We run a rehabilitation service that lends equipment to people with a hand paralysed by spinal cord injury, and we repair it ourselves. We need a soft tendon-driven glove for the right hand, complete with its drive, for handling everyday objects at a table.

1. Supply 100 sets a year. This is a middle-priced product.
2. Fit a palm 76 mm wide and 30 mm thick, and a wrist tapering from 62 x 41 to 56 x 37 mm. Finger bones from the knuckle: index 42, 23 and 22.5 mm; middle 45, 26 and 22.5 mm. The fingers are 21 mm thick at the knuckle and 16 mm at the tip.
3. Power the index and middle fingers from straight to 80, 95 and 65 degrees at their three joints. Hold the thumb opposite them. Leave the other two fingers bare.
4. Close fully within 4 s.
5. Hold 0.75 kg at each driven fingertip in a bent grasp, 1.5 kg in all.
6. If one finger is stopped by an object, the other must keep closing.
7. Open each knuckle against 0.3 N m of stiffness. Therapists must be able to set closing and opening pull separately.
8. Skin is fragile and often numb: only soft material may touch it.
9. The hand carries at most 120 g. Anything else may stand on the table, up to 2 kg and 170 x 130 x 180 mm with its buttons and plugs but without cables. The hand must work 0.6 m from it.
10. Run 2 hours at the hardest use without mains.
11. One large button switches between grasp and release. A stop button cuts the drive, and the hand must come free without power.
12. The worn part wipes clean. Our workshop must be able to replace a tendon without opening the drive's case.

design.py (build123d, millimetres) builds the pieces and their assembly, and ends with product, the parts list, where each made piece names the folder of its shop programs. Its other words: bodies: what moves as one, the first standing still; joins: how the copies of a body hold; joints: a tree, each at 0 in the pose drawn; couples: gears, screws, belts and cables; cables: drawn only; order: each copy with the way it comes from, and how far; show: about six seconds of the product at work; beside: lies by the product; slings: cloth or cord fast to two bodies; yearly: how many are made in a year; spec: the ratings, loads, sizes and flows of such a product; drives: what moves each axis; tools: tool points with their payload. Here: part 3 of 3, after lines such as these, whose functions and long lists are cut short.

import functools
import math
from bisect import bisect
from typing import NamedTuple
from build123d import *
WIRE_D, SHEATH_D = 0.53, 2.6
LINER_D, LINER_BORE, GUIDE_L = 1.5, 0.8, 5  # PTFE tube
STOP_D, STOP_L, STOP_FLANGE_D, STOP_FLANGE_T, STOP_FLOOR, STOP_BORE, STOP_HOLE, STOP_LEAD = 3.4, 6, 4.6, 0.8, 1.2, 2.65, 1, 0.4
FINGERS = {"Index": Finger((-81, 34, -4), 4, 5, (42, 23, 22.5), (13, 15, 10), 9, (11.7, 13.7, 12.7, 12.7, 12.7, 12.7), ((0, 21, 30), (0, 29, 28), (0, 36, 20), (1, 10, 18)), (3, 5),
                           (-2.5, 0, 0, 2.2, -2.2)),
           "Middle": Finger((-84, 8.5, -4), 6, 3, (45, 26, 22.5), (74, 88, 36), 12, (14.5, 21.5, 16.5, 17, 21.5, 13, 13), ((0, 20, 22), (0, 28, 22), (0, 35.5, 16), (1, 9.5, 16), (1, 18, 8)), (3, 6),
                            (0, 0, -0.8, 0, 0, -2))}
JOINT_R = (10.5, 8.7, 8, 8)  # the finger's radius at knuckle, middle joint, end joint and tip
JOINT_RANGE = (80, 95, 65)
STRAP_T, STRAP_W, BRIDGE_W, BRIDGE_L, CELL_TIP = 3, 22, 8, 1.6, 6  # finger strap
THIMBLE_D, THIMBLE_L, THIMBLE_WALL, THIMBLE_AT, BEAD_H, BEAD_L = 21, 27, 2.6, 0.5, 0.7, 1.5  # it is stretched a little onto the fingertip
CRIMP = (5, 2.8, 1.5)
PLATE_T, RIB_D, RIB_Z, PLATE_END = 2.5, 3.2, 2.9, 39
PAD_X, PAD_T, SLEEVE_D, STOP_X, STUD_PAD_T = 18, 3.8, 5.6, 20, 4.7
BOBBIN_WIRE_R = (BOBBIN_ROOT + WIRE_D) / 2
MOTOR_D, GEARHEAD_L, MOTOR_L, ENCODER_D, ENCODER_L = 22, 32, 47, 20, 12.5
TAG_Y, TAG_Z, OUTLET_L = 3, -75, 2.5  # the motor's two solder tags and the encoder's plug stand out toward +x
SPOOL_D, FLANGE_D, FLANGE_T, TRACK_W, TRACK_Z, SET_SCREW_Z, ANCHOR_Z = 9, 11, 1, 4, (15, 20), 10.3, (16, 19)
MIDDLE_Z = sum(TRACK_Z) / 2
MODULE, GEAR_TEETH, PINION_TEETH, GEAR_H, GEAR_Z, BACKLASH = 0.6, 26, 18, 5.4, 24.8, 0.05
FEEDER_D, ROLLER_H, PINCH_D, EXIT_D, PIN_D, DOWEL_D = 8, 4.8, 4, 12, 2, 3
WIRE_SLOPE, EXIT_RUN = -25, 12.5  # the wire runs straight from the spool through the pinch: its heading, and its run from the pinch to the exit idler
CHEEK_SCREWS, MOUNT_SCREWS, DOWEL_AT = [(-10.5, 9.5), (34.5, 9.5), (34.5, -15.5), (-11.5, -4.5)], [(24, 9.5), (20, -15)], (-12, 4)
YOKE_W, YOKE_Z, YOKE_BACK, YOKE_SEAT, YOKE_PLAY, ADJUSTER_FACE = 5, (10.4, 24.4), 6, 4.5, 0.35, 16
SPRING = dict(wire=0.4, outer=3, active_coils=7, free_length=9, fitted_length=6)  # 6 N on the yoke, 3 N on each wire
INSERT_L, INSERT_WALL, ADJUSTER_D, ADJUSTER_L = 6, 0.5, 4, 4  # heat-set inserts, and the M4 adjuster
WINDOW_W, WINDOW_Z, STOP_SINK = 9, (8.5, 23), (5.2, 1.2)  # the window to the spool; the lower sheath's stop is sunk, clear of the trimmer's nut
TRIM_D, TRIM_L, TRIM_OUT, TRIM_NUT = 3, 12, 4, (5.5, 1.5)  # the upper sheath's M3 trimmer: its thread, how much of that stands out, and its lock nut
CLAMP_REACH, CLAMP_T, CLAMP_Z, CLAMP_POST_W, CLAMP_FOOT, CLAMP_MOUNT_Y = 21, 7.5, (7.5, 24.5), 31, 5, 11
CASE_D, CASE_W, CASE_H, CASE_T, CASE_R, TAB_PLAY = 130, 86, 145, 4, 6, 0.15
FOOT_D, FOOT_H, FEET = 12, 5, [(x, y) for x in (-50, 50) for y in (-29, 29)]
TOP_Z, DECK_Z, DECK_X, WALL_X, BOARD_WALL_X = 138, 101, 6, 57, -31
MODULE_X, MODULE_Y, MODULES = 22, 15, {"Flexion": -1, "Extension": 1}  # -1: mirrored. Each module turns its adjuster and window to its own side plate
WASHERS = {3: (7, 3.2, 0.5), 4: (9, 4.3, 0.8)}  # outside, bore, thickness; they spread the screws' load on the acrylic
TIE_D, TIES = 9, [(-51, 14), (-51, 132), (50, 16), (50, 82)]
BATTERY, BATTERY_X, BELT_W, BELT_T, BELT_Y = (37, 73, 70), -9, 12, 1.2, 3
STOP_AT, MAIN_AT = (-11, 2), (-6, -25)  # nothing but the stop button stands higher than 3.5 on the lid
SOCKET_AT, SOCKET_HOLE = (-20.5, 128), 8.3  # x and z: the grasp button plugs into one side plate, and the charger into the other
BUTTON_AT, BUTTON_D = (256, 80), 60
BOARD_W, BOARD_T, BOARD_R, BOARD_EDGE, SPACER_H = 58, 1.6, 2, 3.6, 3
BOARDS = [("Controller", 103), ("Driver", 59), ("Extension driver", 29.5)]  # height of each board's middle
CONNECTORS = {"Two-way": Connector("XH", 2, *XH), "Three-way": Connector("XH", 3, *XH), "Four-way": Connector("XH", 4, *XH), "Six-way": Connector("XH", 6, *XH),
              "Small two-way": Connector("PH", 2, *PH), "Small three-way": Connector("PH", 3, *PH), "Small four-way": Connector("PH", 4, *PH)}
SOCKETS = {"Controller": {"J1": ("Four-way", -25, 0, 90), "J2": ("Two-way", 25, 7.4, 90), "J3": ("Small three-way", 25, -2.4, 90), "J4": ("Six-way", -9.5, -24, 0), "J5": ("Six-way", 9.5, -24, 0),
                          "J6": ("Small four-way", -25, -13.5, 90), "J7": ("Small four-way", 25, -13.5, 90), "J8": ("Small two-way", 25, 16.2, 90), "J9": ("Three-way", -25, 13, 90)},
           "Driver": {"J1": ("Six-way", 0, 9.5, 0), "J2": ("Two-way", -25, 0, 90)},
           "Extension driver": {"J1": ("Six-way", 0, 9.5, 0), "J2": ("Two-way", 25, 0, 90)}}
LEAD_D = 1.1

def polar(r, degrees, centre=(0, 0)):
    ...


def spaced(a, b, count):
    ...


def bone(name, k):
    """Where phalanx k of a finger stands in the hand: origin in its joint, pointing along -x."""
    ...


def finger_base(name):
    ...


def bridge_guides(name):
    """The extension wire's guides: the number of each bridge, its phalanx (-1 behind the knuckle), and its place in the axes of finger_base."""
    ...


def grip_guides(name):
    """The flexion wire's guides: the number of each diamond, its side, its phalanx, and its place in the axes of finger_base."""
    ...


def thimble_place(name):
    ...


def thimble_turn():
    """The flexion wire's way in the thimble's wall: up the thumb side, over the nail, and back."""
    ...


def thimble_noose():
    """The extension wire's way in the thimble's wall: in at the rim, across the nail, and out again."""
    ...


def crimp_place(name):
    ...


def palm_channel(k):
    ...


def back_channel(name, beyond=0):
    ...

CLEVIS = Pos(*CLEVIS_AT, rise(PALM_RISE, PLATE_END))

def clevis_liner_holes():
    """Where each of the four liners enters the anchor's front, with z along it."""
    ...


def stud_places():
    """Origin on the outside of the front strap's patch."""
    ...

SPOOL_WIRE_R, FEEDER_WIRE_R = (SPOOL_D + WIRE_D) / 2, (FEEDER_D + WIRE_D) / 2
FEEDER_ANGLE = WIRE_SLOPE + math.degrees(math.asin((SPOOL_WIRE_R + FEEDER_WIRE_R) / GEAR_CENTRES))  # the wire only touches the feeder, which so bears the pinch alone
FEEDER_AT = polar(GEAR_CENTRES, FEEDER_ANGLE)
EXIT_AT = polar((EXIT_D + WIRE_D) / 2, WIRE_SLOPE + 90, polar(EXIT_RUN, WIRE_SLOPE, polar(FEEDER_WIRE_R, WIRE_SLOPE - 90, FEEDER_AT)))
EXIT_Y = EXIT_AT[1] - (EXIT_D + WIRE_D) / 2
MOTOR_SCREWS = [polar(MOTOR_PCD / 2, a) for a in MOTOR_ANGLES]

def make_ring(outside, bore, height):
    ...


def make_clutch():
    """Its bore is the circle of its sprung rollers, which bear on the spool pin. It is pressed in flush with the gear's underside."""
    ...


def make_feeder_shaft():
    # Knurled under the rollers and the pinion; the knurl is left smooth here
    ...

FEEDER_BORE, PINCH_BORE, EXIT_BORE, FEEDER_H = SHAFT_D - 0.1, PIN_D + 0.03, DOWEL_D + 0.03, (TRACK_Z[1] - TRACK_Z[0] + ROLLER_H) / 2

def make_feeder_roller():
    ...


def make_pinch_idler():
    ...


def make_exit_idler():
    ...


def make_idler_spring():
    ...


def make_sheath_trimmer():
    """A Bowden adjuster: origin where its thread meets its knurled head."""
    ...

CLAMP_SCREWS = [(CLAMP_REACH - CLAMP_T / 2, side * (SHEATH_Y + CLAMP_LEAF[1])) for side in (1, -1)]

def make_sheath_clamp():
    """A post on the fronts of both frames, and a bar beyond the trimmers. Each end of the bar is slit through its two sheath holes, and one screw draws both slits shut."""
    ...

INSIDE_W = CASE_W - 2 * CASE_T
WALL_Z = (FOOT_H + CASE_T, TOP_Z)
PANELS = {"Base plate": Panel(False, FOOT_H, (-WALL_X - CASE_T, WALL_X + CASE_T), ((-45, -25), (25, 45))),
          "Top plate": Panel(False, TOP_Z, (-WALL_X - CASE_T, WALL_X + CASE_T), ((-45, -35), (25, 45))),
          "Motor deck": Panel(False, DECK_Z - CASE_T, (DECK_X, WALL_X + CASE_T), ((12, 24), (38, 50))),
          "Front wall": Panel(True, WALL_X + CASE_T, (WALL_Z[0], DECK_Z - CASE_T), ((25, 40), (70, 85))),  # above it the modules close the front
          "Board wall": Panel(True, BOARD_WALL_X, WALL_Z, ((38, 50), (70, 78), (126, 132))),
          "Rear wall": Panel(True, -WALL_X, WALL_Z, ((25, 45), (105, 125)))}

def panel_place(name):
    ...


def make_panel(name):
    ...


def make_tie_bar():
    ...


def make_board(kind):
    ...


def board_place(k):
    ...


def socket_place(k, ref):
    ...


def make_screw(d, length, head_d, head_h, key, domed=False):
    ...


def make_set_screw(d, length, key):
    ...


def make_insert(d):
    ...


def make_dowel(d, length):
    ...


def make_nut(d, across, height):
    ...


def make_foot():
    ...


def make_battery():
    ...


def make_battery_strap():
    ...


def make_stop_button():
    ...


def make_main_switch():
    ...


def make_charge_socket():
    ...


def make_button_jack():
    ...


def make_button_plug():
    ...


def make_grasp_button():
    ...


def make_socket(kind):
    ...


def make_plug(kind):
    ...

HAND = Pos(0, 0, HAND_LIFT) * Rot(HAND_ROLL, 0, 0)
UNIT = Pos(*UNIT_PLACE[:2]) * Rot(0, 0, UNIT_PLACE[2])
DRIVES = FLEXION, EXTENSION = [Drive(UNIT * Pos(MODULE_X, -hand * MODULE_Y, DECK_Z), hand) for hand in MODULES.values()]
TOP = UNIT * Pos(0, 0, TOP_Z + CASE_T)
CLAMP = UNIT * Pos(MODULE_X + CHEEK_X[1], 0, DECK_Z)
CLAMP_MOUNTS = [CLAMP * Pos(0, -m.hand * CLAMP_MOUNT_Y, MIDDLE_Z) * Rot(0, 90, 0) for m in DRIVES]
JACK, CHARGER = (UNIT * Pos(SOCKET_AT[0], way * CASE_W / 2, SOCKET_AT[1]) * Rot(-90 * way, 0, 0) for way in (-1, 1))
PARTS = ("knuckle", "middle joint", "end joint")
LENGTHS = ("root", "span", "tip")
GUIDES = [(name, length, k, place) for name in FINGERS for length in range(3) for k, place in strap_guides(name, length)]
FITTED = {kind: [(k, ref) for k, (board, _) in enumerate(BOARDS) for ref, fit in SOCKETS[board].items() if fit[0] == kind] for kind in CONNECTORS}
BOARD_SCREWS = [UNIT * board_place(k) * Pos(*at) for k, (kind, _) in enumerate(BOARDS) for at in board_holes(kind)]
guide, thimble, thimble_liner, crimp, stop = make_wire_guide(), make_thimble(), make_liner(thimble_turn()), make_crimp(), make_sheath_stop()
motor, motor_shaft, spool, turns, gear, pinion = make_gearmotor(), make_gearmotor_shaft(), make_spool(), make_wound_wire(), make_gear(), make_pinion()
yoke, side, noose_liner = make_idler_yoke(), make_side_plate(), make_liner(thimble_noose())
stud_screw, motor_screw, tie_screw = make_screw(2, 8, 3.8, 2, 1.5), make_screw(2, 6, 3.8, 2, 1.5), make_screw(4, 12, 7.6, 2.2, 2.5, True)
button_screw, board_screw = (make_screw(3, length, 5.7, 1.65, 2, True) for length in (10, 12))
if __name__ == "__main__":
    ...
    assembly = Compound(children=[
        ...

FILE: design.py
        *[m.at(z=z) * Rot(flip, 0, 0) * turns for m in DRIVES for z, flip in zip(TRACK_Z, (180, 0))],  # Wound wire
        *[m.at(z=GEAR_Z) * make_clutch() for m in DRIVES],  # One-way clutch
        *[m.at(z=GEAR_Z, heading=FEEDER_ANGLE) * gear for m in DRIVES],  # Gear
        *[m.at(FEEDER_AT, GEAR_Z, FEEDER_ANGLE + 180 / PINION_TEETH) * pinion for m in DRIVES],  # Pinion
        *[m.at(FEEDER_AT) * make_feeder_shaft() for m in DRIVES],  # Feeder shaft
        *[m.at(FEEDER_AT, MIDDLE_Z - k * FEEDER_H) * make_feeder_roller() for m in DRIVES for k in (1, 0)],  # Feeder roller
        *[m.yoke() * yoke for m in DRIVES],  # Idler yoke
        *[m.yoke(z=YOKE_Z[0]) * make_dowel(PIN_D, 14) for m in DRIVES],  # Idler pin
        *[m.yoke(z=z - ROLLER_H / 2) * make_pinch_idler() for m in DRIVES for z in TRACK_Z],  # Pinch idler
        *[m.yoke(YOKE_SEAT, MIDDLE_Z) * Rot(0, 90, 0) * make_idler_spring() for m in DRIVES],  # Idler spring
        *[m.yoke(ADJUSTER_FACE, MIDDLE_Z) * Rot(0, 90, 0) * make_insert(ADJUSTER_D) for m in DRIVES],  # Adjuster insert
        *[m.yoke(YOKE_SEAT + SPRING["fitted_length"] + ADJUSTER_L, MIDDLE_Z) * Rot(0, 90, 0) * make_set_screw(ADJUSTER_D, ADJUSTER_L, 2) for m in DRIVES],  # Adjuster
        *[m.at(EXIT_AT, z - ROLLER_H / 2) * make_exit_idler() for m in DRIVES for z in TRACK_Z],  # Exit idler
        *[m.seat(0, -STOP_SINK[1] - STOP_L) * stop for m in DRIVES],  # Sheath stop
        *[m.seat(1, 0) * make_insert(TRIM_D) for m in DRIVES],  # Trimmer insert
        *[m.seat(1, TRIM_OUT) * make_sheath_trimmer() for m in DRIVES],  # Sheath trimmer
        *[m.seat(1, 0) * make_nut(TRIM_D, *TRIM_NUT) for m in DRIVES],  # Trimmer nut
        CLAMP * make_sheath_clamp(),  # Sheath clamp-1
        *[place * make_insert(3) for place in CLAMP_MOUNTS],  # Clamp insert
        *[CLAMP * Pos(*at, CLAMP_Z[0]) * Rot(180, 0, 0) * make_insert(3) for at in CLAMP_SCREWS],  # Clamp insert
        *[place * Pos(0, 0, CLAMP_FOOT) * make_screw(3, 10, 5.5, 3, 2.5) for place in CLAMP_MOUNTS],  # Clamp mounting screw
        *[CLAMP * Pos(*at, CLAMP_Z[1]) * make_screw(3, 16, 5.5, 3, 2.5) for at in CLAMP_SCREWS],  # Clamp screw
        *[m.at(at, -CASE_T) * Rot(180, 0, 0) * make_ring(*WASHERS[3]) for m in DRIVES for at in MOUNT_SCREWS],  # Module washer

        *[m.at(at, -CASE_T - WASHERS[3][2]) * Rot(180, 0, 0) * button_screw for m in DRIVES for at in MOUNT_SCREWS],  # Module screw
        UNIT * panel_place("Base plate") * make_panel("Base plate"),  # Base plate-1
        UNIT * panel_place("Top plate") * make_panel("Top plate"),  # Top plate-1
        UNIT * panel_place("Motor deck") * make_panel("Motor deck"),  # Motor deck-1
        UNIT * panel_place("Front wall") * make_panel("Front wall"),  # Front wall-1
        UNIT * panel_place("Board wall") * make_panel("Board wall"),  # Board wall-1
        UNIT * panel_place("Rear wall") * make_panel("Rear wall"),  # Rear wall-1
        *[UNIT * Pos(0, y, 0) * Rot(90, 0, 0) * side for y in (-INSIDE_W / 2, CASE_W / 2)],  # Side plate
        *[UNIT * Pos(x, INSIDE_W / 2, z) * Rot(90, 0, 0) * make_tie_bar() for x, z in TIES],  # Tie bar
        *[UNIT * Pos(x, way * CASE_W / 2, z) * Rot(-90 * way, 0, 0) * make_ring(*WASHERS[4]) for way in (-1, 1) for x, z in TIES],  # Tie washer
        *[UNIT * Pos(x, way * (CASE_W / 2 + WASHERS[4][2]), z) * Rot(-90 * way, 0, 0) * tie_screw for way in (-1, 1) for x, z in TIES],  # Tie screw
        *[UNIT * Pos(*at, FOOT_H) * make_foot() for at in FEET],  # Foot
        UNIT * Pos(BATTERY_X, 0, WALL_Z[0]) * make_battery(),  # Battery-1
        UNIT * Pos(BATTERY_X, BELT_Y, WALL_Z[0]) * make_battery_strap(),  # Battery strap-1
        UNIT * board_place(0) * make_board("Controller"),  # Controller board-1
        UNIT * board_place(1) * make_board("Driver"),  # Driver board-1
        UNIT * board_place(2) * make_board("Extension driver"),  # Extension driver board-1
        *[place * Pos(0, 0, -SPACER_H) * make_ring(6, 3.2, SPACER_H) for place in BOARD_SCREWS],  # Board spacer
        *[place * Pos(0, 0, -SPACER_H - CASE_T) * Rot(180, 0, 0) * board_screw for place in BOARD_SCREWS],  # Board screw
        *[place * Pos(0, 0, BOARD_T) * make_nut(3, 5.5, 2.4) for place in BOARD_SCREWS],  # Board nut
        *[UNIT * socket_place(*at) * make_socket("Two-way") for at in FITTED["Two-way"]],  # Two-way socket
        *[UNIT * socket_place(*at) * make_plug("Two-way") for at in FITTED["Two-way"]],  # Two-way plug
        *[UNIT * socket_place(*at) * make_socket("Three-way") for at in FITTED["Three-way"]],  # Three-way socket
        *[UNIT * socket_place(*at) * make_plug("Three-way") for at in FITTED["Three-way"]],  # Three-way plug
        *[UNIT * socket_place(*at) * make_socket("Four-way") for at in FITTED["Four-way"]],  # Four-way socket
        *[UNIT * socket_place(*at) * make_plug("Four-way") for at in FITTED["Four-way"]],  # Four-way plug
        *[UNIT * socket_place(*at) * make_socket("Six-way") for at in FITTED["Six-way"]],  # Six-way socket
        *[UNIT * socket_place(*at) * make_plug("Six-way") for at in FITTED["Six-way"]],  # Six-way plug
        *[UNIT * socket_place(*at) * make_socket("Small two-way") for at in FITTED["Small two-way"]],  # Small two-way socket
        *[UNIT * socket_place(*at) * make_plug("Small two-way") for at in FITTED["Small two-way"]],  # Small two-way plug
        *[UNIT * socket_place(*at) * make_socket("Small three-way") for at in FITTED["Small three-way"]],  # Small three-way socket
        *[UNIT * socket_place(*at) * make_plug("Small three-way") for at in FITTED["Small three-way"]],  # Small three-way plug
        *[UNIT * socket_place(*at) * make_socket("Small four-way") for at in FITTED["Small four-way"]],  # Small four-way socket
        *[UNIT * socket_place(*at) * make_plug("Small four-way") for at in FITTED["Small four-way"]],  # Small four-way plug
        TOP * Pos(*STOP_AT) * make_stop_button(),  # Stop button-1
        TOP * Pos(*STOP_AT, -CASE_T - 3) * make_nut(16, 19, 3),  # Stop button nut-1
        TOP * Pos(*MAIN_AT) * make_main_switch(),  # Main switch-1
        TOP * Pos(*MAIN_AT, -CASE_T - 2.5) * make_nut(12, 14, 2.5),  # Main switch nut-1
        CHARGER * make_charge_socket(),  # Charge socket-1
        CHARGER * Pos(0, 0, -CASE_T - 4) * make_nut(8, 13, 4),  # Charge socket nut-1
        JACK * make_button_jack(),  # Button jack-1
        JACK * Pos(0, 0, -CASE_T - 2) * make_nut(8, 10, 2),  # Button jack nut-1
        JACK * make_button_plug(),  # Button plug-1
        Pos(*BUTTON_AT) * make_grasp_button(),  # Grasp button-1
    ])


# ---------------------------------------------------------------- wires, sheaths and leads
def link(name, k):
    return f"{name.lower()} {('first', 'second', 'third')[k]} link" if k >= 0 else "palm"


def passing(body, place, at=(0, 0, 0), way=(1, 0, 0)):
    """A cable's point, given in the axes of place."""
    start = (place * Pos(at)).position
    return [body, [round(v, 3) for v in start], [round(v, 4) for v in ((place * Pos(Vector(at) + Vector(way))).position - start).normalized()]]


def backward(points):
    return [[body, at, *([-v for v in way] for way in ways)] for body, at, *ways in points[::-1]]


def taut(*runs):
    """Guided runs of a wire, and the bare spans between them, which take their own direction."""
    return [point[:2] if k in (0, len(run) - 1) else point for run in runs for k, point in enumerate(run)]


def along(body, place, path, count):
    return [passing(body, place, path @ t, path % t) for t in spaced(0, 1, count)]


def through_guide(name, k, place):
    return [passing(link(name, k), HAND * finger_base(name) * place, (x * GUIDE_L / 2, 0, 0)) for x in (-1, 1)]


def round_finger(name):
    """The flexion wire: up the thumb side, round the thimble, and down the other side."""
    sides = [[p for _, side, k, place in grip_guides(name) if side == which for p in through_guide(name, k, place)] for which in (1, -1)]
    return taut(sides[0], along(link(name, 2), HAND * thimble_place(name), thimble_turn(), 13), backward(sides[1]))


def noose(name):
    """The extension wire's end: through the crimp sleeve, over the strap's edge, round its liner in the thimble's wall, and back through the sleeve."""
    body, sleeve, ring = link(name, 2), HAND * crimp_place(name), HAND * thimble_place(name)
    strand = lambda side, start: [passing(body, sleeve, (x * CRIMP[0] / 2, side * 0.6 * WIRE_D, 0), (-1, 0, 0)) for x in (start, -1)]
    edge = lambda side: [passing(body, ring, (0.5, side * (BRIDGE_W + WIRE_D) / 2, -JOINT_R[2] - STRAP_T - WIRE_D / 2), (0, side, 0.5))]
    return strand(1, 1) + edge(1) + taut(along(body, ring, thimble_noose(), 11)) + backward(strand(-1, 1.6) + edge(-1))


def in_module(k):
    """From its anchor in the spool, straight through the pinch, round the exit idler and into the sheath's seat."""
    m, z = DRIVES[k // 2], TRACK_Z[k % 2]
    anchor = [passing(f"{list(MODULES)[k // 2].lower()} spool", m.rotor(ANCHOR_Z[k % 2]), (0, y, 0), (0, 1, 0)) for y in (0, SPOOL_D / 2 - 0.2)]
    stations = [(polar(SPOOL_WIRE_R + 0.1, WIRE_SLOPE + 90), (z + ANCHOR_Z[k % 2]) / 2, WIRE_SLOPE), (polar(FEEDER_WIRE_R, WIRE_SLOPE - 90, FEEDER_AT), z, WIRE_SLOPE),
                (polar((EXIT_D + WIRE_D) / 2, WIRE_SLOPE - 90, EXIT_AT), z, WIRE_SLOPE), ((EXIT_AT[0], EXIT_Y), z, 0)]
    return anchor + [passing("palm", m.at(*station)) for station in stations]


def sheath(k):
    """Lined steel coil, 0.8 to 0.9 m, bonded at the wrist, seated in its module and held there by the sheath clamp: in a loop over the desk; k counts from the outside of the loop."""
    m, lane = DRIVES[k // 2], 5 * k
    end = HAND * Pos((palm_channel(3), palm_channel(0), back_channel("Middle"), back_channel("Index"))[k] @ 1)
    seat, clear = TRIM_OUT if k % 2 else -STOP_SINK[1] - STOP_L, 3.5 if k < 2 else 0
    return [*(passing("palm", m.seat(k % 2, out), way=(0, 0, 1)) for out in (seat + STOP_FLOOR, CLAMP_REACH + 3)),
            passing("palm", Pos(), (270, 275 - lane, 85), (1, 0, -0.4)), passing("palm", Pos(), (375 - lane, 175, 14), (0, -1, -0.35)),
            passing("palm", Pos(), (375 - lane, 60, SHEATH_D / 2 + 0.2), (0, -1, 0)), passing("palm", Pos(), (270, lane - 22, SHEATH_D / 2 + 0.2), (-1, 0, 0)),
            passing("palm", end, (85, 0, clear), (-1, 0, 0)), passing("palm", end, (PLATE_END - STOP_X + 1, 0, 0), (-1, 0, 0)), passing("palm", end, (STOP_FLOOR, 0, 0), (-1, 0, 0))]


def from_drive(k):
    return in_module(k) + sheath(k)


def flexion_wire():
    palm = [taut(along("palm", HAND, palm_channel(k), 14)) for k in range(4)]
    side = ((0, BOBBIN_WIRE_R + 0.05, 0), (8, 1.5, -0.2), (14, 1.8, 0))  # the loop is slack, as at rest; it turns the bobbin when one finger is held
    loop = [[passing("palm", HAND * CLEVIS, (x, way * y, RIB_Z), (1, way * slope, 0)) for x, y, slope in side] for way in (1, -1)]
    loop = loop[0] + [passing("palm", HAND * CLEVIS, (17, 0, RIB_Z), (0, -1, 0))] + backward(loop[1])
    return from_drive(1) + backward(palm[0]) + round_finger("Index") + palm[1] + loop + backward(palm[2]) + round_finger("Middle") + palm[3] + backward(from_drive(0))


def extension_wire(name, k):
    strap = [p for _, bone_k, place in bridge_guides(name) for p in through_guide(name, bone_k, place)]
    return from_drive(k) + taut(backward(along("palm", HAND, back_channel(name), 14)), strap) + noose(name)


def in_unit(*points):
    return [passing("palm", UNIT, at, way) for at, way in points]


def plug_top(k, ref, pin=0):
    """Where a lead leaves a plug; pin is -1 at the first, and 1 at the last."""
    c = CONNECTORS[SOCKETS[BOARDS[k][0]][ref][0]]
    return (socket_place(k, ref) * Pos(pin * (c.ways - 1) * c.pitch / 2, 0, c.plug_h)).position


def out_of_plug(k, ref, pin, y):
    """Up out of a plug, over the board's edge, and past the board wall at y."""
    x, y0, z = plug_top(k, ref, pin)
    r = abs(y - y0) / 2
    return in_unit(((x, y0, z), (-1, 0, 0)), ((x - r, (y + y0) / 2, z), (0, y - y0, 0)), ((x, y, z), (1, 0, 0)), ((BOARD_WALL_X + 0.5, y, z), (1, 0, 0))), z


def pair(k, ref, y, route):
    """A red and a black lead from one plug; route gives the rest of each lead's way from its side and height."""
    found = []
    for side, colour in ((-1, "red"), (1, "black")):
        start, z = out_of_plug(k, ref, side, y)
        found.append({"d": LEAD_D, "finish": f"{colour} rubber", "through": start + in_unit(*route(side, z))})
    return found


def up_to(at, z, spread):
    """To the tags of a part in the top plate."""
    return lambda side, _: [((at[0], at[1] + side * spread, TOP_Z + CASE_T + z), (0, 0, 1))]


def across_to(way, depth, bend=6, spread=1.5):
    """Inward, up and back out in a half circle, to the tags of the socket in that side plate, which end this deep."""
    x, z, y = *SOCKET_AT, CASE_W / 2 - depth
    turn = min(y - 1, 26)
    return lambda side, _: [((x, way * turn, z - 2 * bend + side * spread), (0, -way, 0)), ((x, way * (turn - bend + side * spread), z - bend), (0, 0, 1)),
                            ((x, way * turn, z - side * spread), (0, way, 0)), ((x, way * y, z - side * spread), (0, way, 0))]


def leads():
    gap, tail = INSIDE_W / 2 - 1.2, DECK_Z - GEARHEAD_L - MOTOR_L
    found = pair(0, "J1", 34.5, lambda side, z: [((-8 + 2 * side, 30, 92), (0, 0, -1)), ((-8 + 2 * side, 30, WALL_Z[0] + BATTERY[2]), (0, 0, -1))])
    found += pair(0, "J9", 34.5, across_to(1, 13)) + pair(0, "J8", -34.5, across_to(-1, 21))
    found += pair(0, "J2", -34.5, up_to(MAIN_AT, -21, 3))
    found += pair(0, "J3", -34.5, lambda side, z: [((-13 - side, -18, 97), (0, 1, 0)), *up_to(STOP_AT, -29, 4)(side, z)])
    for k, hand in enumerate(MODULES.values()):
        way, y = -hand, -hand * MODULE_Y
        found += pair(1 + k, "J2", way * gap, lambda side, z: [
            ((14, way * gap, z), (1, 0, 0)), ((41, y + 12 * way + side, 32), (0.3, -way, -0.5)), ((MODULE_X + MOTOR_D / 2 + OUTLET_L, y + side * TAG_Y, DECK_Z + TAG_Z), (-1, 0, 0))])
        start, z = out_of_plug(0, "J6" if way > 0 else "J7", 0, way * 34.5)
        found.append({"d": LEAD_D, "finish": "grey rubber", "through": start + in_unit(
            ((28, way * 34.5, z), (1, 0, 0)), ((43, y, 60), (0, 0, -1)), ((43, y, tail + 2), (0, 0, -1)), ((MODULE_X + ENCODER_D / 2 + OUTLET_L, y, tail - ENCODER_L / 2), (-1, 0, 0)))})
        top, foot = plug_top(0, "J4" if way > 0 else "J5"), plug_top(1 + k, "J1")
        found.append({"d": LEAD_D, "finish": "grey rubber", "through": in_unit(
            (top, (-1, 0, 0)), (((top + foot) / 2 - Vector(6, 0, 0)), foot - top), (foot, (1, 0, 0)))})
    lead = [passing("palm", JACK, (0, 0, 24), (0, 0, 1)), passing("palm", Pos(), (266, 58, 100), (0, -0.6, -1)), passing("palm", Pos(), (252, 22, 30), (-0.1, -0.3, -1)),
            passing("palm", Pos(), (BUTTON_AT[0] - 6, 30, 5), (0.4, 1, -0.2)), passing("palm", Pos(*BUTTON_AT), (0, 3 - BUTTON_D / 2, 4), (0, 1, 0))]
    return found + [{"d": 2.5, "finish": "black rubber", "through": lead}]


# ---------------------------------------------------------------- the product
def copies(piece, *numbers):
    return [f"{piece}-{n}" for n in numbers]


def of_module(piece, m, each=1):
    """The copies of a piece in module m, 0 or 1."""
    return copies(piece, *range(m * each + 1, (m + 1) * each + 1))


def phalanx(name, k):
    return f"{name} {('first', 'second')[k]} phalanx-1" if k < 2 else f"Fingertip-{list(FINGERS).index(name) + 1}"


def strap_length(name, k):
    return f"{name} strap {LENGTHS[k]}-1"


def guides_in(name, length=None, k=None):
    return [f"Wire guide-{n}" for n, g in enumerate(GUIDES, 1) if g[0] == name and length in (None, g[1]) and k in (None, g[2])]


def socket_copy(k, ref, part):
    kind = SOCKETS[BOARDS[k][0]][ref][0]
    return f"{kind} {part}-{FITTED[kind].index((k, ref)) + 1}"


def made(name, material, finish, **more):
    return {name: {"folder": name.lower().replace(" ", "_"), "material": material, "finish": finish, **more}}


def thread(male, d, pitch, start, end):
    return {"male": male, "d": d, "pitch": pitch, "from": list(start), "to": list(end)}


def way_of(place, way):
    return passing("", place, way=way)[2]


def put(names, place=Pos(), way=(0, 0, 1), travel=40):
    return {"put": names if isinstance(names, list) else [names], "from": way_of(place, way), "travel": travel}


def in_place(names, how):
    return {"put": names if isinstance(names, list) else [names], "in_place": how}


def hinge(name, on, moves, place, axis, **more):
    return {"name": name, "type": "hinge", "on": on, "moves": moves, "at": list(place.position), "axis": way_of(place, axis), **more}


# Closing both fingers takes 100 mm from each end of the flexion wire: 65 by the guides as drawn, and the rest as the soft grips give under load.
# Each extension wire gives 55 mm. A spool's track holds 120 mm and two spare turns in one layer.
# The flexion wire pulls both fingers. The one that leads, here the middle finger, runs against its extension wire, and so closes as fast as the extension spool pays out;
# the other takes the rest of what is wound in. Each spool's range is its stroke from the open hand to the fist.
STROKE, SPOOL_OF = {"flexion": 100, "extension": -55}, {"Index": "flexion", "Middle": "extension"}
PULL, WIRE_SPEED = {"flexion": 100, "extension": 40}, 33  # N in a wire end, at most; mm/s at the gearmotor's 66 rpm
TORQUE_AN_AMP, IDLE_AMPS = 2.3, 0.03  # N m at the spool
# The controller holds each motor's measured current to its trimmer by pulse width: from 12 to 80 N a wire end for flexion, and from 3 to 41 N for extension.
# At fitting, each is turned up from its low end only as far as the wearer's hand needs. Here are each trimmer's top, and the ceiling that the driver's chopper fixes: 100 and 45 N.
AMPS = {"flexion": (0.36, 0.445), "extension": (0.2, 0.215)}
DEGREES_A_MM = math.degrees(1 / SPOOL_WIRE_R)


def spool_turn(name, knuckle):
    """How far a finger's spool turns while its knuckle bends by this angle."""
    return STROKE[SPOOL_OF[name]] * DEGREES_A_MM * knuckle / JOINT_RANGE[0]


def spools(*knuckles):
    """The spools' angles for these angles of the index and middle knuckles."""
    return {f"{SPOOL_OF[name]} spool": math.trunc(spool_turn(name, angle - f.bent[0])) for (name, f), angle in zip(FINGERS.items(), knuckles)}


def show(*steps):
    return [{"move": spools(*knuckles), "seconds": seconds} for *knuckles, seconds in steps]


OPEN, GRASP = 0, 66
SILICONE, CLEAR = ("silicone", "#d9dde3 clear"), ("acrylic", "clear")
WEARER = {"bought": "the wearer's right hand, or a silicone training hand", "prop": True, "material": "silicone", "finish": "#d9a790 rubber"}
LINER = {"bought": "PTFE tube 1.5 x 0.8, etched, cut to length", "material": "PTFE", "finish": "white plastic"}
GEARMOTOR = {"bought": "gearmotor: 22 mm brushed DC motor 24 V 20 W, planetary gearbox 150:1, 1.2 N m, battery-less multi-turn absolute encoder, SSI, 3.3 V"}
PALM_LINERS, BACK_LINERS = [f"Palm liner {c}-1" for c in "ABCD"], [f"{name} back liner-1" for name in FINGERS]

pieces = {
    **{name: WEARER for name in ("Wearer's hand", "Index first phalanx", "Index second phalanx", "Middle first phalanx", "Middle second phalanx", "Fingertip")},
    **{name[:-2]: LINER for name in PALM_LINERS + BACK_LINERS + ["Wire guide-1", "Thimble liner-1", "Noose liner-1"]},
    "Crimp sleeve": {"bought": "oval crimp sleeve for 0.5 mm wire rope", "material": "copper", "finish": "nickel"},
    "Buckle": {"bought": "pin buckle for 20 mm watch straps", "material": "stainless steel 316", "finish": "chrome"},
    "Gearmotor": {**GEARMOTOR, "finish": "blackened steel", "grams": 168, "threads": [thread(False, 2, 0.4, (*at, 0), (*at, -4)) for at in MOTOR_SCREWS]},
    "Gearmotor shaft": {**GEARMOTOR, "finish": "stainless steel", "grams": 2},
    **{name: {"bought": f"dowel pin {size}, hardened to 60 HRC and ground", "material": "bearing steel 100Cr6", "finish": "steel"}
       for name, size in (("Spool pin", "4 h6 x 16"), ("Cheek dowel", "3 m6 x 32"))},
    "Bobbin pin": {"bought": "dowel pin 2.5 m6 x 5, stainless, hardened and ground", "material": "stainless steel 420", "finish": "stainless steel"},
    "Sheath trimmer": {"bought": "Bowden cable adjuster M3 x 12, for 2.6 mm sheath", "material": "brass C360", "finish": "nickel", "threads": [thread(True, TRIM_D, 0.5, (0, 0, 0), (0, 0, -TRIM_L))]},
    "Wire stop": {"bought": "crimp stop for 0.5 mm wire rope, 1.6 x 2.5", "material": "copper", "finish": "nickel"},
    "One-way clutch": {"bought": "one-way roller clutch HF0406, 4 x 8 x 6, 0.34 N m", "finish": "steel", "grams": 1},
    "Wound wire": {"bought": "stainless wire rope 7 x 19, 0.53 mm, breaking at 300 N", "material": "stainless steel 304", "finish": "stainless steel", "flexible": True},
    **{f"{name} bearing {ring}": {"bought": f"BEARING {size}"} for name, size in (("Spool foot", 686), ("Spool head", 684), ("Feeder", 683)) for ring in ("inner", "outer")},
    **{name: {"bought": size} for name, size in (
        ("Stud screw", "ISO4762 M2x8"), ("Motor screw", "ISO4762 M2x6"), ("Cheek screw", "ISO4762 M3x30"), ("Module screw", "ISO7380 M3x10"), ("Board screw", "ISO7380 M3x12"), ("Board nut", "ISO4032 M3"),
        ("Tie screw", "ISO7380 M4x12"), ("Spool set screw", "ISO4026 M3x4"), ("Adjuster", "ISO4026 M4x4"), ("Adjuster insert", "INSERT M4x6"), ("Idler pin", "ISO2338 2x14"),
        ("Module washer", "ISO7089 M3"), ("Tie washer", "ISO7089 M4"), ("Foot", "FOOT 12x5"), ("Charge socket", "JACK 5.5x2.1"), ("Charge socket nut", "ISO4035 M8x1"), ("Trimmer nut", "ISO4035 M3"),
        ("Trimmer insert", "INSERT M3x6"), ("Clamp insert", "INSERT M3x6"), ("Clamp mounting screw", "ISO4762 M3x10"), ("Clamp screw", "ISO4762 M3x16"))},
    "Battery": {"bought": "lithium-ion battery pack 8S1P 18650, 28.8 V 2.2 Ah, with protection board and thermistor", "finish": "#2a4f9c plastic", "grams": 400},
    "Battery strap": {"bought": "hook-and-loop strap 12 x 300", "material": "fabric", "finish": "black fabric"},
    "Board spacer": {"bought": "nylon spacer 6 x 3.2 x 3", "material": "PA6", "finish": "white plastic"},
    **{f"{kind} {part}": {"bought": f"JST {c.series} connector, {c.ways} ways, 2 A", "material": "PA6", "finish": "white plastic"} for kind, c in CONNECTORS.items() for part in ("socket", "plug")},
    "Stop button": {"bought": "latching emergency stop switch 16 mm, 3 A 50 V DC, normally closed", "finish": "red plastic", "grams": 16, "threads": [thread(True, 16, 1, (0, 0, 0), (0, 0, -11))]},
    "Stop button nut": {"bought": "panel nut M16x1", "material": "brass C360", "finish": "nickel", "threads": [thread(False, 16, 1, (0, 0, 0), (0, 0, 3))]},
    "Main switch": {"bought": "latching push switch 12 mm, 3 A 36 V DC, for panels to 6 mm", "finish": "nickel", "grams": 7, "threads": [thread(True, 12, 0.75, (0, 0, 0), (0, 0, -10))]},
    "Main switch nut": {"bought": "panel nut M12x0.75", "material": "brass C360", "finish": "nickel", "threads": [thread(False, 12, 0.75, (0, 0, 0), (0, 0, 2.5))]},
    "Button jack": {"bought": "panel jack socket 3.5 mm, mono", "finish": "nickel", "grams": 2, "threads": [thread(True, 8, 0.75, (0, 0, 0), (0, 0, -8))]},
    "Button jack nut": {"bought": "panel nut M8x0.75", "material": "brass C360", "finish": "nickel", "threads": [thread(False, 8, 0.75, (0, 0, 0), (0, 0, 2))]},
    "Button plug": {"bought": "jack plug 3.5 mm, mono", "finish": "black plastic", "grams": 3},
    "Grasp button": {"bought": "assistive push switch 60 mm, with lead", "finish": "black plastic", "grams": 45},
}
for name in [strap_length(finger, k)[:-2] for finger in FINGERS for k in range(3)] + [
        "Thimble", "Palm plate", "Back plate", "Hand band", "Front wrist strap", "Rear wrist strap", "Buckle strap", "Splint skin", "Thumb band", "Stud patch", "Buckle guard"]:
    pieces |= made(name, *SILICONE)
for name in [*PANELS, "Side plate"]:
    pieces |= made(name, *CLEAR)
for name, material, finish in (
        ("Sheath stop", "stainless steel 303", "stainless steel"), ("Back stud", "stainless steel 303", "stainless steel"), ("Stud nut", "stainless steel 303", "stainless steel"),
        ("Wrist anchor", "aluminium 6061-T6", "aluminium"), ("Mirrored lower cheek", "aluminium 6061-T6", "aluminium"), ("Mirrored upper cheek", "aluminium 6061-T6", "aluminium"),
        ("Mirrored module frame", "PA12", "white plastic"), ("Extension driver board", "FR4", "green"),
        ("Loop bobbin", "phosphor bronze", "bronze"), ("White stud", "acetal (POM)", "white plastic"), ("Thumb splint", "PA12", "#e6dcbc plastic"), ("Lower cheek", "aluminium 6061-T6", "aluminium"),
        ("Upper cheek", "aluminium 6061-T6", "aluminium"), ("Module frame", "PA12", "white plastic"), ("Idler yoke", "PA12", "white plastic"), ("Sheath clamp", "PA12", "white plastic"),
        ("Twin spool", "aluminium 7075-T6", "aluminium"), ("Gear", "stainless steel 303", "stainless steel"), ("Pinion", "brass C360", "brass"),
        ("Feeder shaft", "stainless steel 303", "stainless steel"), ("Feeder roller", "TPU", "dark grey rubber"), ("Pinch idler", "brass C360", "brass"),
        ("Exit idler", "brass C360", "brass"), ("Idler spring", "spring steel", "steel"), ("Tie bar", "aluminium 6061-T6", "aluminium"),
        ("Controller board", "FR4", "green"), ("Driver board", "FR4", "green")):
    pieces |= made(name, material, finish)

bodies, joints, joins, slings, couples, drives = {"palm": ["Back plate-1"]}, [], [], [], [], []
for n, (name, f) in enumerate(FINGERS.items(), 1):
    for k, part in enumerate(PARTS):
        joint, parent = f"{name.lower()} {part}", link(name, k - 1)
        bodies[link(name, k)] = [phalanx(name, k), *guides_in(name, k=k)]
        joints.append(hinge(joint, parent, link(name, k), HAND * bone(name, k), (0, 1, 0), range=[-f.bent[k], JOINT_RANGE[k] - f.bent[k]]))
        slings.append([strap_length(name, k), parent, link(name, k)])
        joins += [[strap_length(name, k), guide_copy, "overmould"] for guide_copy in guides_in(name, k)]
        joins.append([strap_length(name, k), strap_length(name, k - 1) if k else "Back plate-1", "glue"])
        couples.append({"follows": joint, "drive": f"{SPOOL_OF[name]} spool", "ratio": f.bent[k] / spool_turn(name, f.bent[0]), "cable": True})
    bodies[link(name, 0)] += [strap_length(name, 0), strap_length(name, 1)]
    bodies[link(name, 1)] += [strap_length(name, 2)]
    bodies[link(name, 2)] += [f"Thimble-{n}", f"Thimble liner-{n}", f"Noose liner-{n}", f"Crimp sleeve-{n}"]
    joins += [[f"Thimble-{n}", f"{liner} liner-{n}", "overmould"] for liner in ("Thimble", "Noose")]
    joins += [[f"Thimble-{n}", strap_length(name, 2), "glue"], [f"Thimble-{n}", phalanx(name, 2), "clamp"],
              [strap_length(name, 0), phalanx(name, 0), "clamp"], [strap_length(name, 2), phalanx(name, 1), "clamp"]]
joins += [["Palm plate-1", part, "overmould"] for part in PALM_LINERS + ["Wrist anchor-1"]]
joins += [["Back plate-1", part, "overmould"] for part in BACK_LINERS + copies("Sheath stop", 1, 2) + copies("Back stud", 1, 2)]
joins += [["Bobbin pin-1", "Wrist anchor-1", "press"], ["Wrist anchor-1", "Rear wrist strap-1", "glue"]]
bodies["bobbin"] = ["Loop bobbin-1"]
joints.append(hinge("loop bobbin", "palm", "bobbin", HAND * CLEVIS * Pos(0, 0, RIB_Z), (0, 0, 1)))
joins += [[plate, band, "glue"] for plate in ("Palm plate-1", "Back plate-1") for band in ("Hand band-1", "Front wrist strap-1", "Rear wrist strap-1")]
joins += [["Back plate-1", strap, "glue"] for strap in copies("Buckle strap", 1, 2)]
joins += [["Stud patch-1", "Front wrist strap-1", "glue"], *(["Stud patch-1", nut, "overmould"] for nut in copies("Stud nut", 1, 2))]
joins += [[f"Buckle guard-{n}", f"Buckle-{(n + 1) // 2}", "glue"] for n in (1, 2, 3, 4)]
joins += [["Thumb splint-1", "Splint skin-1", "snap"], ["Battery strap-1", "Battery-1", "tie"], ["Battery strap-1", "Base plate-1", "tie"], *([foot, "Base plate-1", "glue"] for foot in copies("Foot", 1, 2, 3, 4))]
joins += [[insert, "Sheath clamp-1", "press"] for insert in copies("Clamp insert", 3, 4)]
joins += [[socket_copy(k, ref, "socket"), f"{board} board-1", "solder"] for k, (board, _) in enumerate(BOARDS) for ref in SOCKETS[board]]

module_groups = []
for m, (name, drive) in enumerate(zip(map(str.lower, MODULES), DRIVES)):
    one, two = (lambda piece: of_module(piece, m)[0]), (lambda piece: of_module(piece, m, 2))
    bearing = lambda kind, k=0: [of_module(f"{kind} bearing {ring}", m, 1 + (kind == "Feeder"))[k] for ring in ("outer", "inner")]
    lower, upper, frame = (f"{piece}-1" if drive.hand > 0 else f"Mirrored {piece.lower()}-1" for piece in ("Lower cheek", "Upper cheek", "Module frame"))
    place, sheath_stop, travel = drive.at(), f"Sheath stop-{3 + m}", sorted(spools(a, a)[f"{name} spool"] for a in (0, JOINT_RANGE[0]))
    bodies[f"{name} spool"] = [*map(one, ("Gearmotor shaft", "Twin spool", "Spool set screw", "Spool pin", "Spool foot bearing inner", "Spool head bearing inner")), *two("Wound wire"), *two("Wire stop")]
    # The clutch only slips onto the spool pin. Its rollers wedge on paying out; on winding they let go, and the wire drags the feeder.
    # The feeder's surface outruns the wire by 26/18 x 4 / 4.765 = 1.21, and by 1.14 where the wire sinks 0.23 into it.
    bodies[f"{name} spool"] += [one("Gear"), one("One-way clutch")]
    joins.append([one("One-way clutch"), one("Spool pin"), "press"])
    bodies[f"{name} feeder"] = [one("Feeder shaft"), one("Pinion"), *two("Feeder roller"), *two("Feeder bearing inner")]
    joints += [hinge(f"{name} spool", "palm", f"{name} spool", place, (0, 0, drive.hand), range=travel),
               hinge(f"{name} feeder", "palm", f"{name} feeder", drive.at(FEEDER_AT), (0, 0, drive.hand))]
    couples.append({"follows": f"{name} feeder", "drive": f"{name} spool", "ratio": -GEAR_TEETH / PINION_TEETH, "between": [one("Pinion"), one("Gear")]})
    drives.append({"joint": f"{name} spool", "by": [one("Gearmotor"), one("Gearmotor shaft")], "speed": round(WIRE_SPEED * DEGREES_A_MM),
                   **{rating: round(TORQUE_AN_AMP * (amps - IDLE_AMPS), 2) for rating, amps in zip(("rated", "peak"), AMPS[name])}})
    # Pinion and rollers sit on the feeder shaft's knurl; the knurled inserts are pressed in hot.
    joins += [[one(a), b, "press"] for a, b in (("Spool pin", one("Twin spool")), ("One-way clutch", one("Gear")), ("Pinion", one("Feeder shaft")), ("Adjuster insert", frame), ("Trimmer insert", frame), ("Clamp insert", frame))]
    # Each bearing is bonded by one ring, and slips on the other. The spool's set screw, the motor screws and the adjuster go in with thread lock.
    joins += [[part, host, "glue"] for part, host in ((one("Idler pin"), one("Idler yoke")), (bearing("Spool foot")[0], lower), (bearing("Feeder")[1], one("Feeder shaft")),
                                                      (bearing("Spool head")[0], upper), (bearing("Feeder", 1)[0], upper), (sheath_stop, frame))]
    joins += [[part, host, how] for parts, host, how in ((two("Cheek dowel"), lower, "press"), (two("Feeder roller"), one("Feeder shaft"), "press"),
                                                         (two("Wound wire"), one("Twin spool"), "linked")) for part in parts]
    module_groups.append({"group": f"{name} module", "steps": [
        {"put": [lower]}, put(bearing("Spool foot"), place),
        {"group": f"{name} spool", "steps": [{"put": [one("Twin spool")]}, put(one("Spool pin"), place), put(two("Wire stop"), drive.rotor(), (0, -1, 0)), in_place(two("Wound wire"), "wound")]},
        put(f"@{name} spool", place), put([one("Gearmotor"), one("Gearmotor shaft")], place, (0, 0, -1)), put(one("Spool set screw"), drive.rotor(), (-1, 0, 0)),
        put(of_module("Motor screw", m, 3), place),
        {"group": f"{name} frame", "steps": [
            {"put": [frame]}, put(sheath_stop, place, (1, 0, 0)), put(one("Adjuster insert"), drive.yoke(), (1, 0, 0)), put([one("Trimmer insert"), one("Clamp insert")], place, (1, 0, 0)),
            {"group": f"{name} trimmer", "steps": [{"put": [one("Sheath trimmer")]}, put(one("Trimmer nut"), place, (-1, 0, 0))]}, put(f"@{name} trimmer", place, (1, 0, 0)),
            {"group": f"{name} yoke", "steps": [{"put": [one("Idler yoke")]}, *(put(idler, drive.yoke(), (-1, 0, 0)) for idler in two("Pinch idler")), put(one("Idler pin"), place)]},
            {"put": [f"@{name} yoke"], "path": [[6 * v for v in way_of(drive.yoke(), (-1, 0, 0))], [0, 0, 40]]}]},
        put(f"@{name} frame", place), *(put(idler, place, (0, -drive.hand, 0)) for idler in two("Exit idler")), put(two("Cheek dowel"), place),
        {"group": f"{name} feeder", "steps": [{"put": [one("Feeder shaft")]}, *(put(roller, place) for roller in two("Feeder roller")), put(one("Pinion"), place),
                                              put(bearing("Feeder"), place, (0, 0, -1))]},
        put(f"@{name} feeder", place),
        {"group": f"{name} gear", "steps": [{"put": [one("Gear")]}, put(one("One-way clutch"), place)]}, put(f"@{name} gear", place),
        {"group": f"{name} lid", "steps": [{"put": [upper]}, put(bearing("Spool head"), place, (0, 0, -1)), put(bearing("Feeder", 1), place, (0, 0, -1))]},
        put(f"@{name} lid", place), put(of_module("Cheek screw", m, 4), place),
        put(one("Idler spring"), drive.yoke(), (1, 0, 0)), put(one("Adjuster"), drive.yoke(), (1, 0, 0))]})  # set to 3 N a wire
drives[0]["with"] = "extension spool"  # the flexion motor also winds in the middle finger's share

board_groups = [{"group": f"board {k + 1}", "steps": [{"put": [f"{board} board-1"]}, *(put([socket_copy(k, ref, part) for part in ("socket", "plug")], UNIT, (-1, 0, 0)) for ref in SOCKETS[board])]}
                for k, (board, _) in enumerate(BOARDS)]
SIDEWAYS = dict(place=UNIT, way=(0, 1, 0), travel=100)
unit_steps = [
    {"put": ["Side plate-1"]}, put("Button jack-1", JACK), put("Button jack nut-1", JACK, (0, 0, -1)), put(copies("Tie bar", 1, 2, 3, 4), **SIDEWAYS), *(put(copies(part, 1, 2, 3, 4), UNIT, (0, -1, 0)) for part in ("Tie washer", "Tie screw")),
    {"group": "base", "steps": [{"put": ["Base plate-1"]}, put(copies("Foot", 1, 2, 3, 4), way=(0, 0, -1)), put("Battery-1"), in_place("Battery strap-1", "threaded")]},
    put("@base", **SIDEWAYS),
    {"group": "motors", "steps": [{"put": ["Motor deck-1"]}, *module_groups, *(put(f"@{name.lower()} module", travel=110) for name in MODULES),
                                  *(put(copies(part, 1, 2, 3, 4), way=(0, 0, -1), travel=100) for part in ("Module washer", "Module screw"))]},
    put("@motors", **SIDEWAYS),
    {"group": "boards", "steps": [{"put": ["Board wall-1"]}, put(copies("Board screw", *range(1, 13)), UNIT, (1, 0, 0)), put(copies("Board spacer", *range(1, 13)), UNIT, (-1, 0, 0)), *board_groups,
                                  *(put(f"@board {k}", UNIT, (-1, 0, 0)) for k in (1, 2, 3)), put(copies("Board nut", *range(1, 13)), UNIT, (-1, 0, 0))]},
    put("@boards", **SIDEWAYS),
    {"group": "lid", "steps": [{"put": ["Top plate-1"]}, *(step for part in ("Stop button", "Main switch") for step in (put(f"{part}-1"), put(f"{part} nut-1", way=(0, 0, -1))))]},
    put("@lid", **SIDEWAYS), put("Front wall-1", **SIDEWAYS), put("Rear wall-1", **SIDEWAYS),
    {"group": "side", "steps": [{"put": ["Side plate-2"]}, put("Charge socket-1", CHARGER), put("Charge socket nut-1", CHARGER, (0, 0, -1))]}, put("@side", **SIDEWAYS),
    *(put(copies(part, 5, 6, 7, 8), UNIT, (0, 1, 0)) for part in ("Tie washer", "Tie screw")),
    # The sheaths go through the clamp into their seats, and its two screws are tightened once the trimmers are set.
    {"group": "clamp", "steps": [{"put": ["Sheath clamp-1"]}, put(copies("Clamp insert", 3, 4), way=(0, 0, -1))]},
    put("@clamp", UNIT, (1, 0, 0)), put(copies("Clamp mounting screw", 1, 2), UNIT, (1, 0, 0)), put(copies("Clamp screw", 1, 2)), put("Button plug-1", JACK)]


def moulded(piece, *inserts):
    """The inserts, each with the way that it comes from, are laid in the mould, and the silicone is poured round them."""
    return {"group": piece, "steps": [*(put(parts, HAND, way, 12) for parts, way in inserts), in_place(piece, "poured")]}


UP = (0, 0, 1)
glove_steps = [moulded("Back plate-1", (BACK_LINERS, UP), (copies("Sheath stop", 1, 2), (1, 0, 0)), (copies("Back stud", 1, 2), (0, 0, -1))), put("@Back plate-1")]

for n, name in enumerate(FINGERS, 1):
    for k in range(3):
        glove_steps += [moulded(strap_length(name, k), (guides_in(name, k), UP)), put("@" + strap_length(name, k), HAND * bone(name, min(k, 1)), (-1, 0, 0), 30)]
    tip = HAND * thimble_place(name)
    glove_steps += [{"group": f"thimble {n}", "steps": [{"put": [f"Thimble liner-{n}", f"Noose liner-{n}"]}, put(f"Thimble-{n}", tip, (-1, 0, 0))]},  # moulded over its liners
                    put(f"@thimble {n}", tip, (-1, 0, 0), 10), put(f"Crimp sleeve-{n}", tip, (0, 0, -1), 10)]
for n in (1, 2):
    glove_steps += [{"group": f"buckle {n}", "steps": [{"put": [f"Buckle-{n}"]}, put(copies("Buckle guard", 2 * n - 1, 2 * n), HAND, (0, -1, 0), 10), in_place(f"Buckle strap-{n}", "threaded")]}, put(f"@buckle {n}", HAND, (0, 1, 0))]
glove_steps += [in_place(band, "wound") for band in ("Front wrist strap-1", "Rear wrist strap-1", "Hand band-1")]
glove_steps += [moulded("Stud patch-1", (copies("Stud nut", 1, 2), (0, -1, 1))), put("@Stud patch-1", HAND, (0, -1, 1))]
for n, at in enumerate(stud_places(), 1):
    glove_steps += [put(f"White stud-{n}", HAND * at), put(f"Stud screw-{n}", HAND * at)]
glove_steps += [{"group": "palm", "steps": [moulded("Palm plate-1", ("Wrist anchor-1", UP), *((liner, -hole.z_dir) for liner, hole in zip(PALM_LINERS, clevis_liner_holes()))), put("@Palm plate-1"),
                                            put("Loop bobbin-1", HAND, (1, 0, 0), 20), put("Bobbin pin-1", HAND, (0, 0, -1), 10)]}, put("@palm", HAND, (1, 0, 1), 80)]
glove_steps.append(put(["Wearer's hand-1", *(phalanx(name, k) for name in FINGERS for k in range(3))], HAND, (1, 0, 0), 250))
# The skin is folded into the splint and its lips turned over the rims, and the band is buttoned on
splint_steps = [{"put": ["Thumb splint-1"]}, in_place("Splint skin-1", "threaded"), in_place("Thumb band-1", "wound")]

product = {
    "name": "Exo-Glove Poly, soft tendon-driven hand robot, with its drive unit",
    "yearly": 100,
    "pieces": pieces, "bodies": bodies, "joins": joins, "joints": joints, "slings": slings, "couples": couples, "drives": drives,
    "tools": [{"on": f"Thimble-{n}", "at": list((HAND * thimble_place(name) * Pos(-15, 0, THIMBLE_D / 2)).position), "payload_kg": 0.75} for n, name in enumerate(FINGERS, 1)],
    # Rails. Battery, 28.8 V (33.6 V full), 0.8 A at most: pack -> J1 -> 2 A fuse -> main switch (J2) -> controller.
    # The charge socket (J9), for a 33.6 V 0.5 A lithium charger, feeds the pack through a 1 A fuse and a diode, so it is dead toward the outside.
    # Motor rail, 28.8 V: from the main switch through the stop button (J3) to both drivers (ribbons from J4 and J5), so the stop button cuts the drives.
    # Logic rail, 3.3 V, 0.15 A: converter on the controller; it feeds the dsPIC, both trimmers and both encoders (ribbons on J6 and J7), and pulls up the grasp button (J8).
    # Each motor plugs into J2 of its own driver. Its ribbon brings the two inputs, and returns the motor's current, amplified and filtered. Each driver makes its own 3.3 V, 3 mA. No brakes, no fan.
    # The encoders count turns without power, so both ends of travel, which are taught once, hold after every switch-off.
    # With the stop button down the bridges are open, the gearheads run back under the wires' pull, and the buckles free the hand.
    "cables": [{"d": WIRE_D, "finish": "stainless steel", "through": points} for points in (flexion_wire(), extension_wire("Middle", 2), extension_wire("Index", 3))]
    + [{"d": SHEATH_D, "finish": "dark grey steel", "through": sheath(k)} for k in range(4)] + leads(),
    "order": [*glove_steps, {"group": "splint", "steps": splint_steps}, put("@splint"), {"group": "drive unit", "steps": unit_steps}, put("@drive unit"), put("Grasp button-1")],
    "beside": ["Thumb splint-1", "Splint skin-1", "Thumb band-1"],
    "show": show((OPEN, OPEN, 1.4), (GRASP, GRASP, 2.5), (OPEN, OPEN, 2.5), (*(f.bent[0] for f in FINGERS.values()), 1.4)),
    # The mass is the worn part's 116 g and the drive unit's 1630 g, without the hand. The watts are the two motors' rating.
    "spec": {"grams": 116 + 1630, "volts": 28.8, "watts": 40,
             "loads": [{"joint": f"{name} spool", "newton_metres": round(2 * pull * SPOOL_WIRE_R / 1000, 2)} for name, pull in PULL.items()]},
}
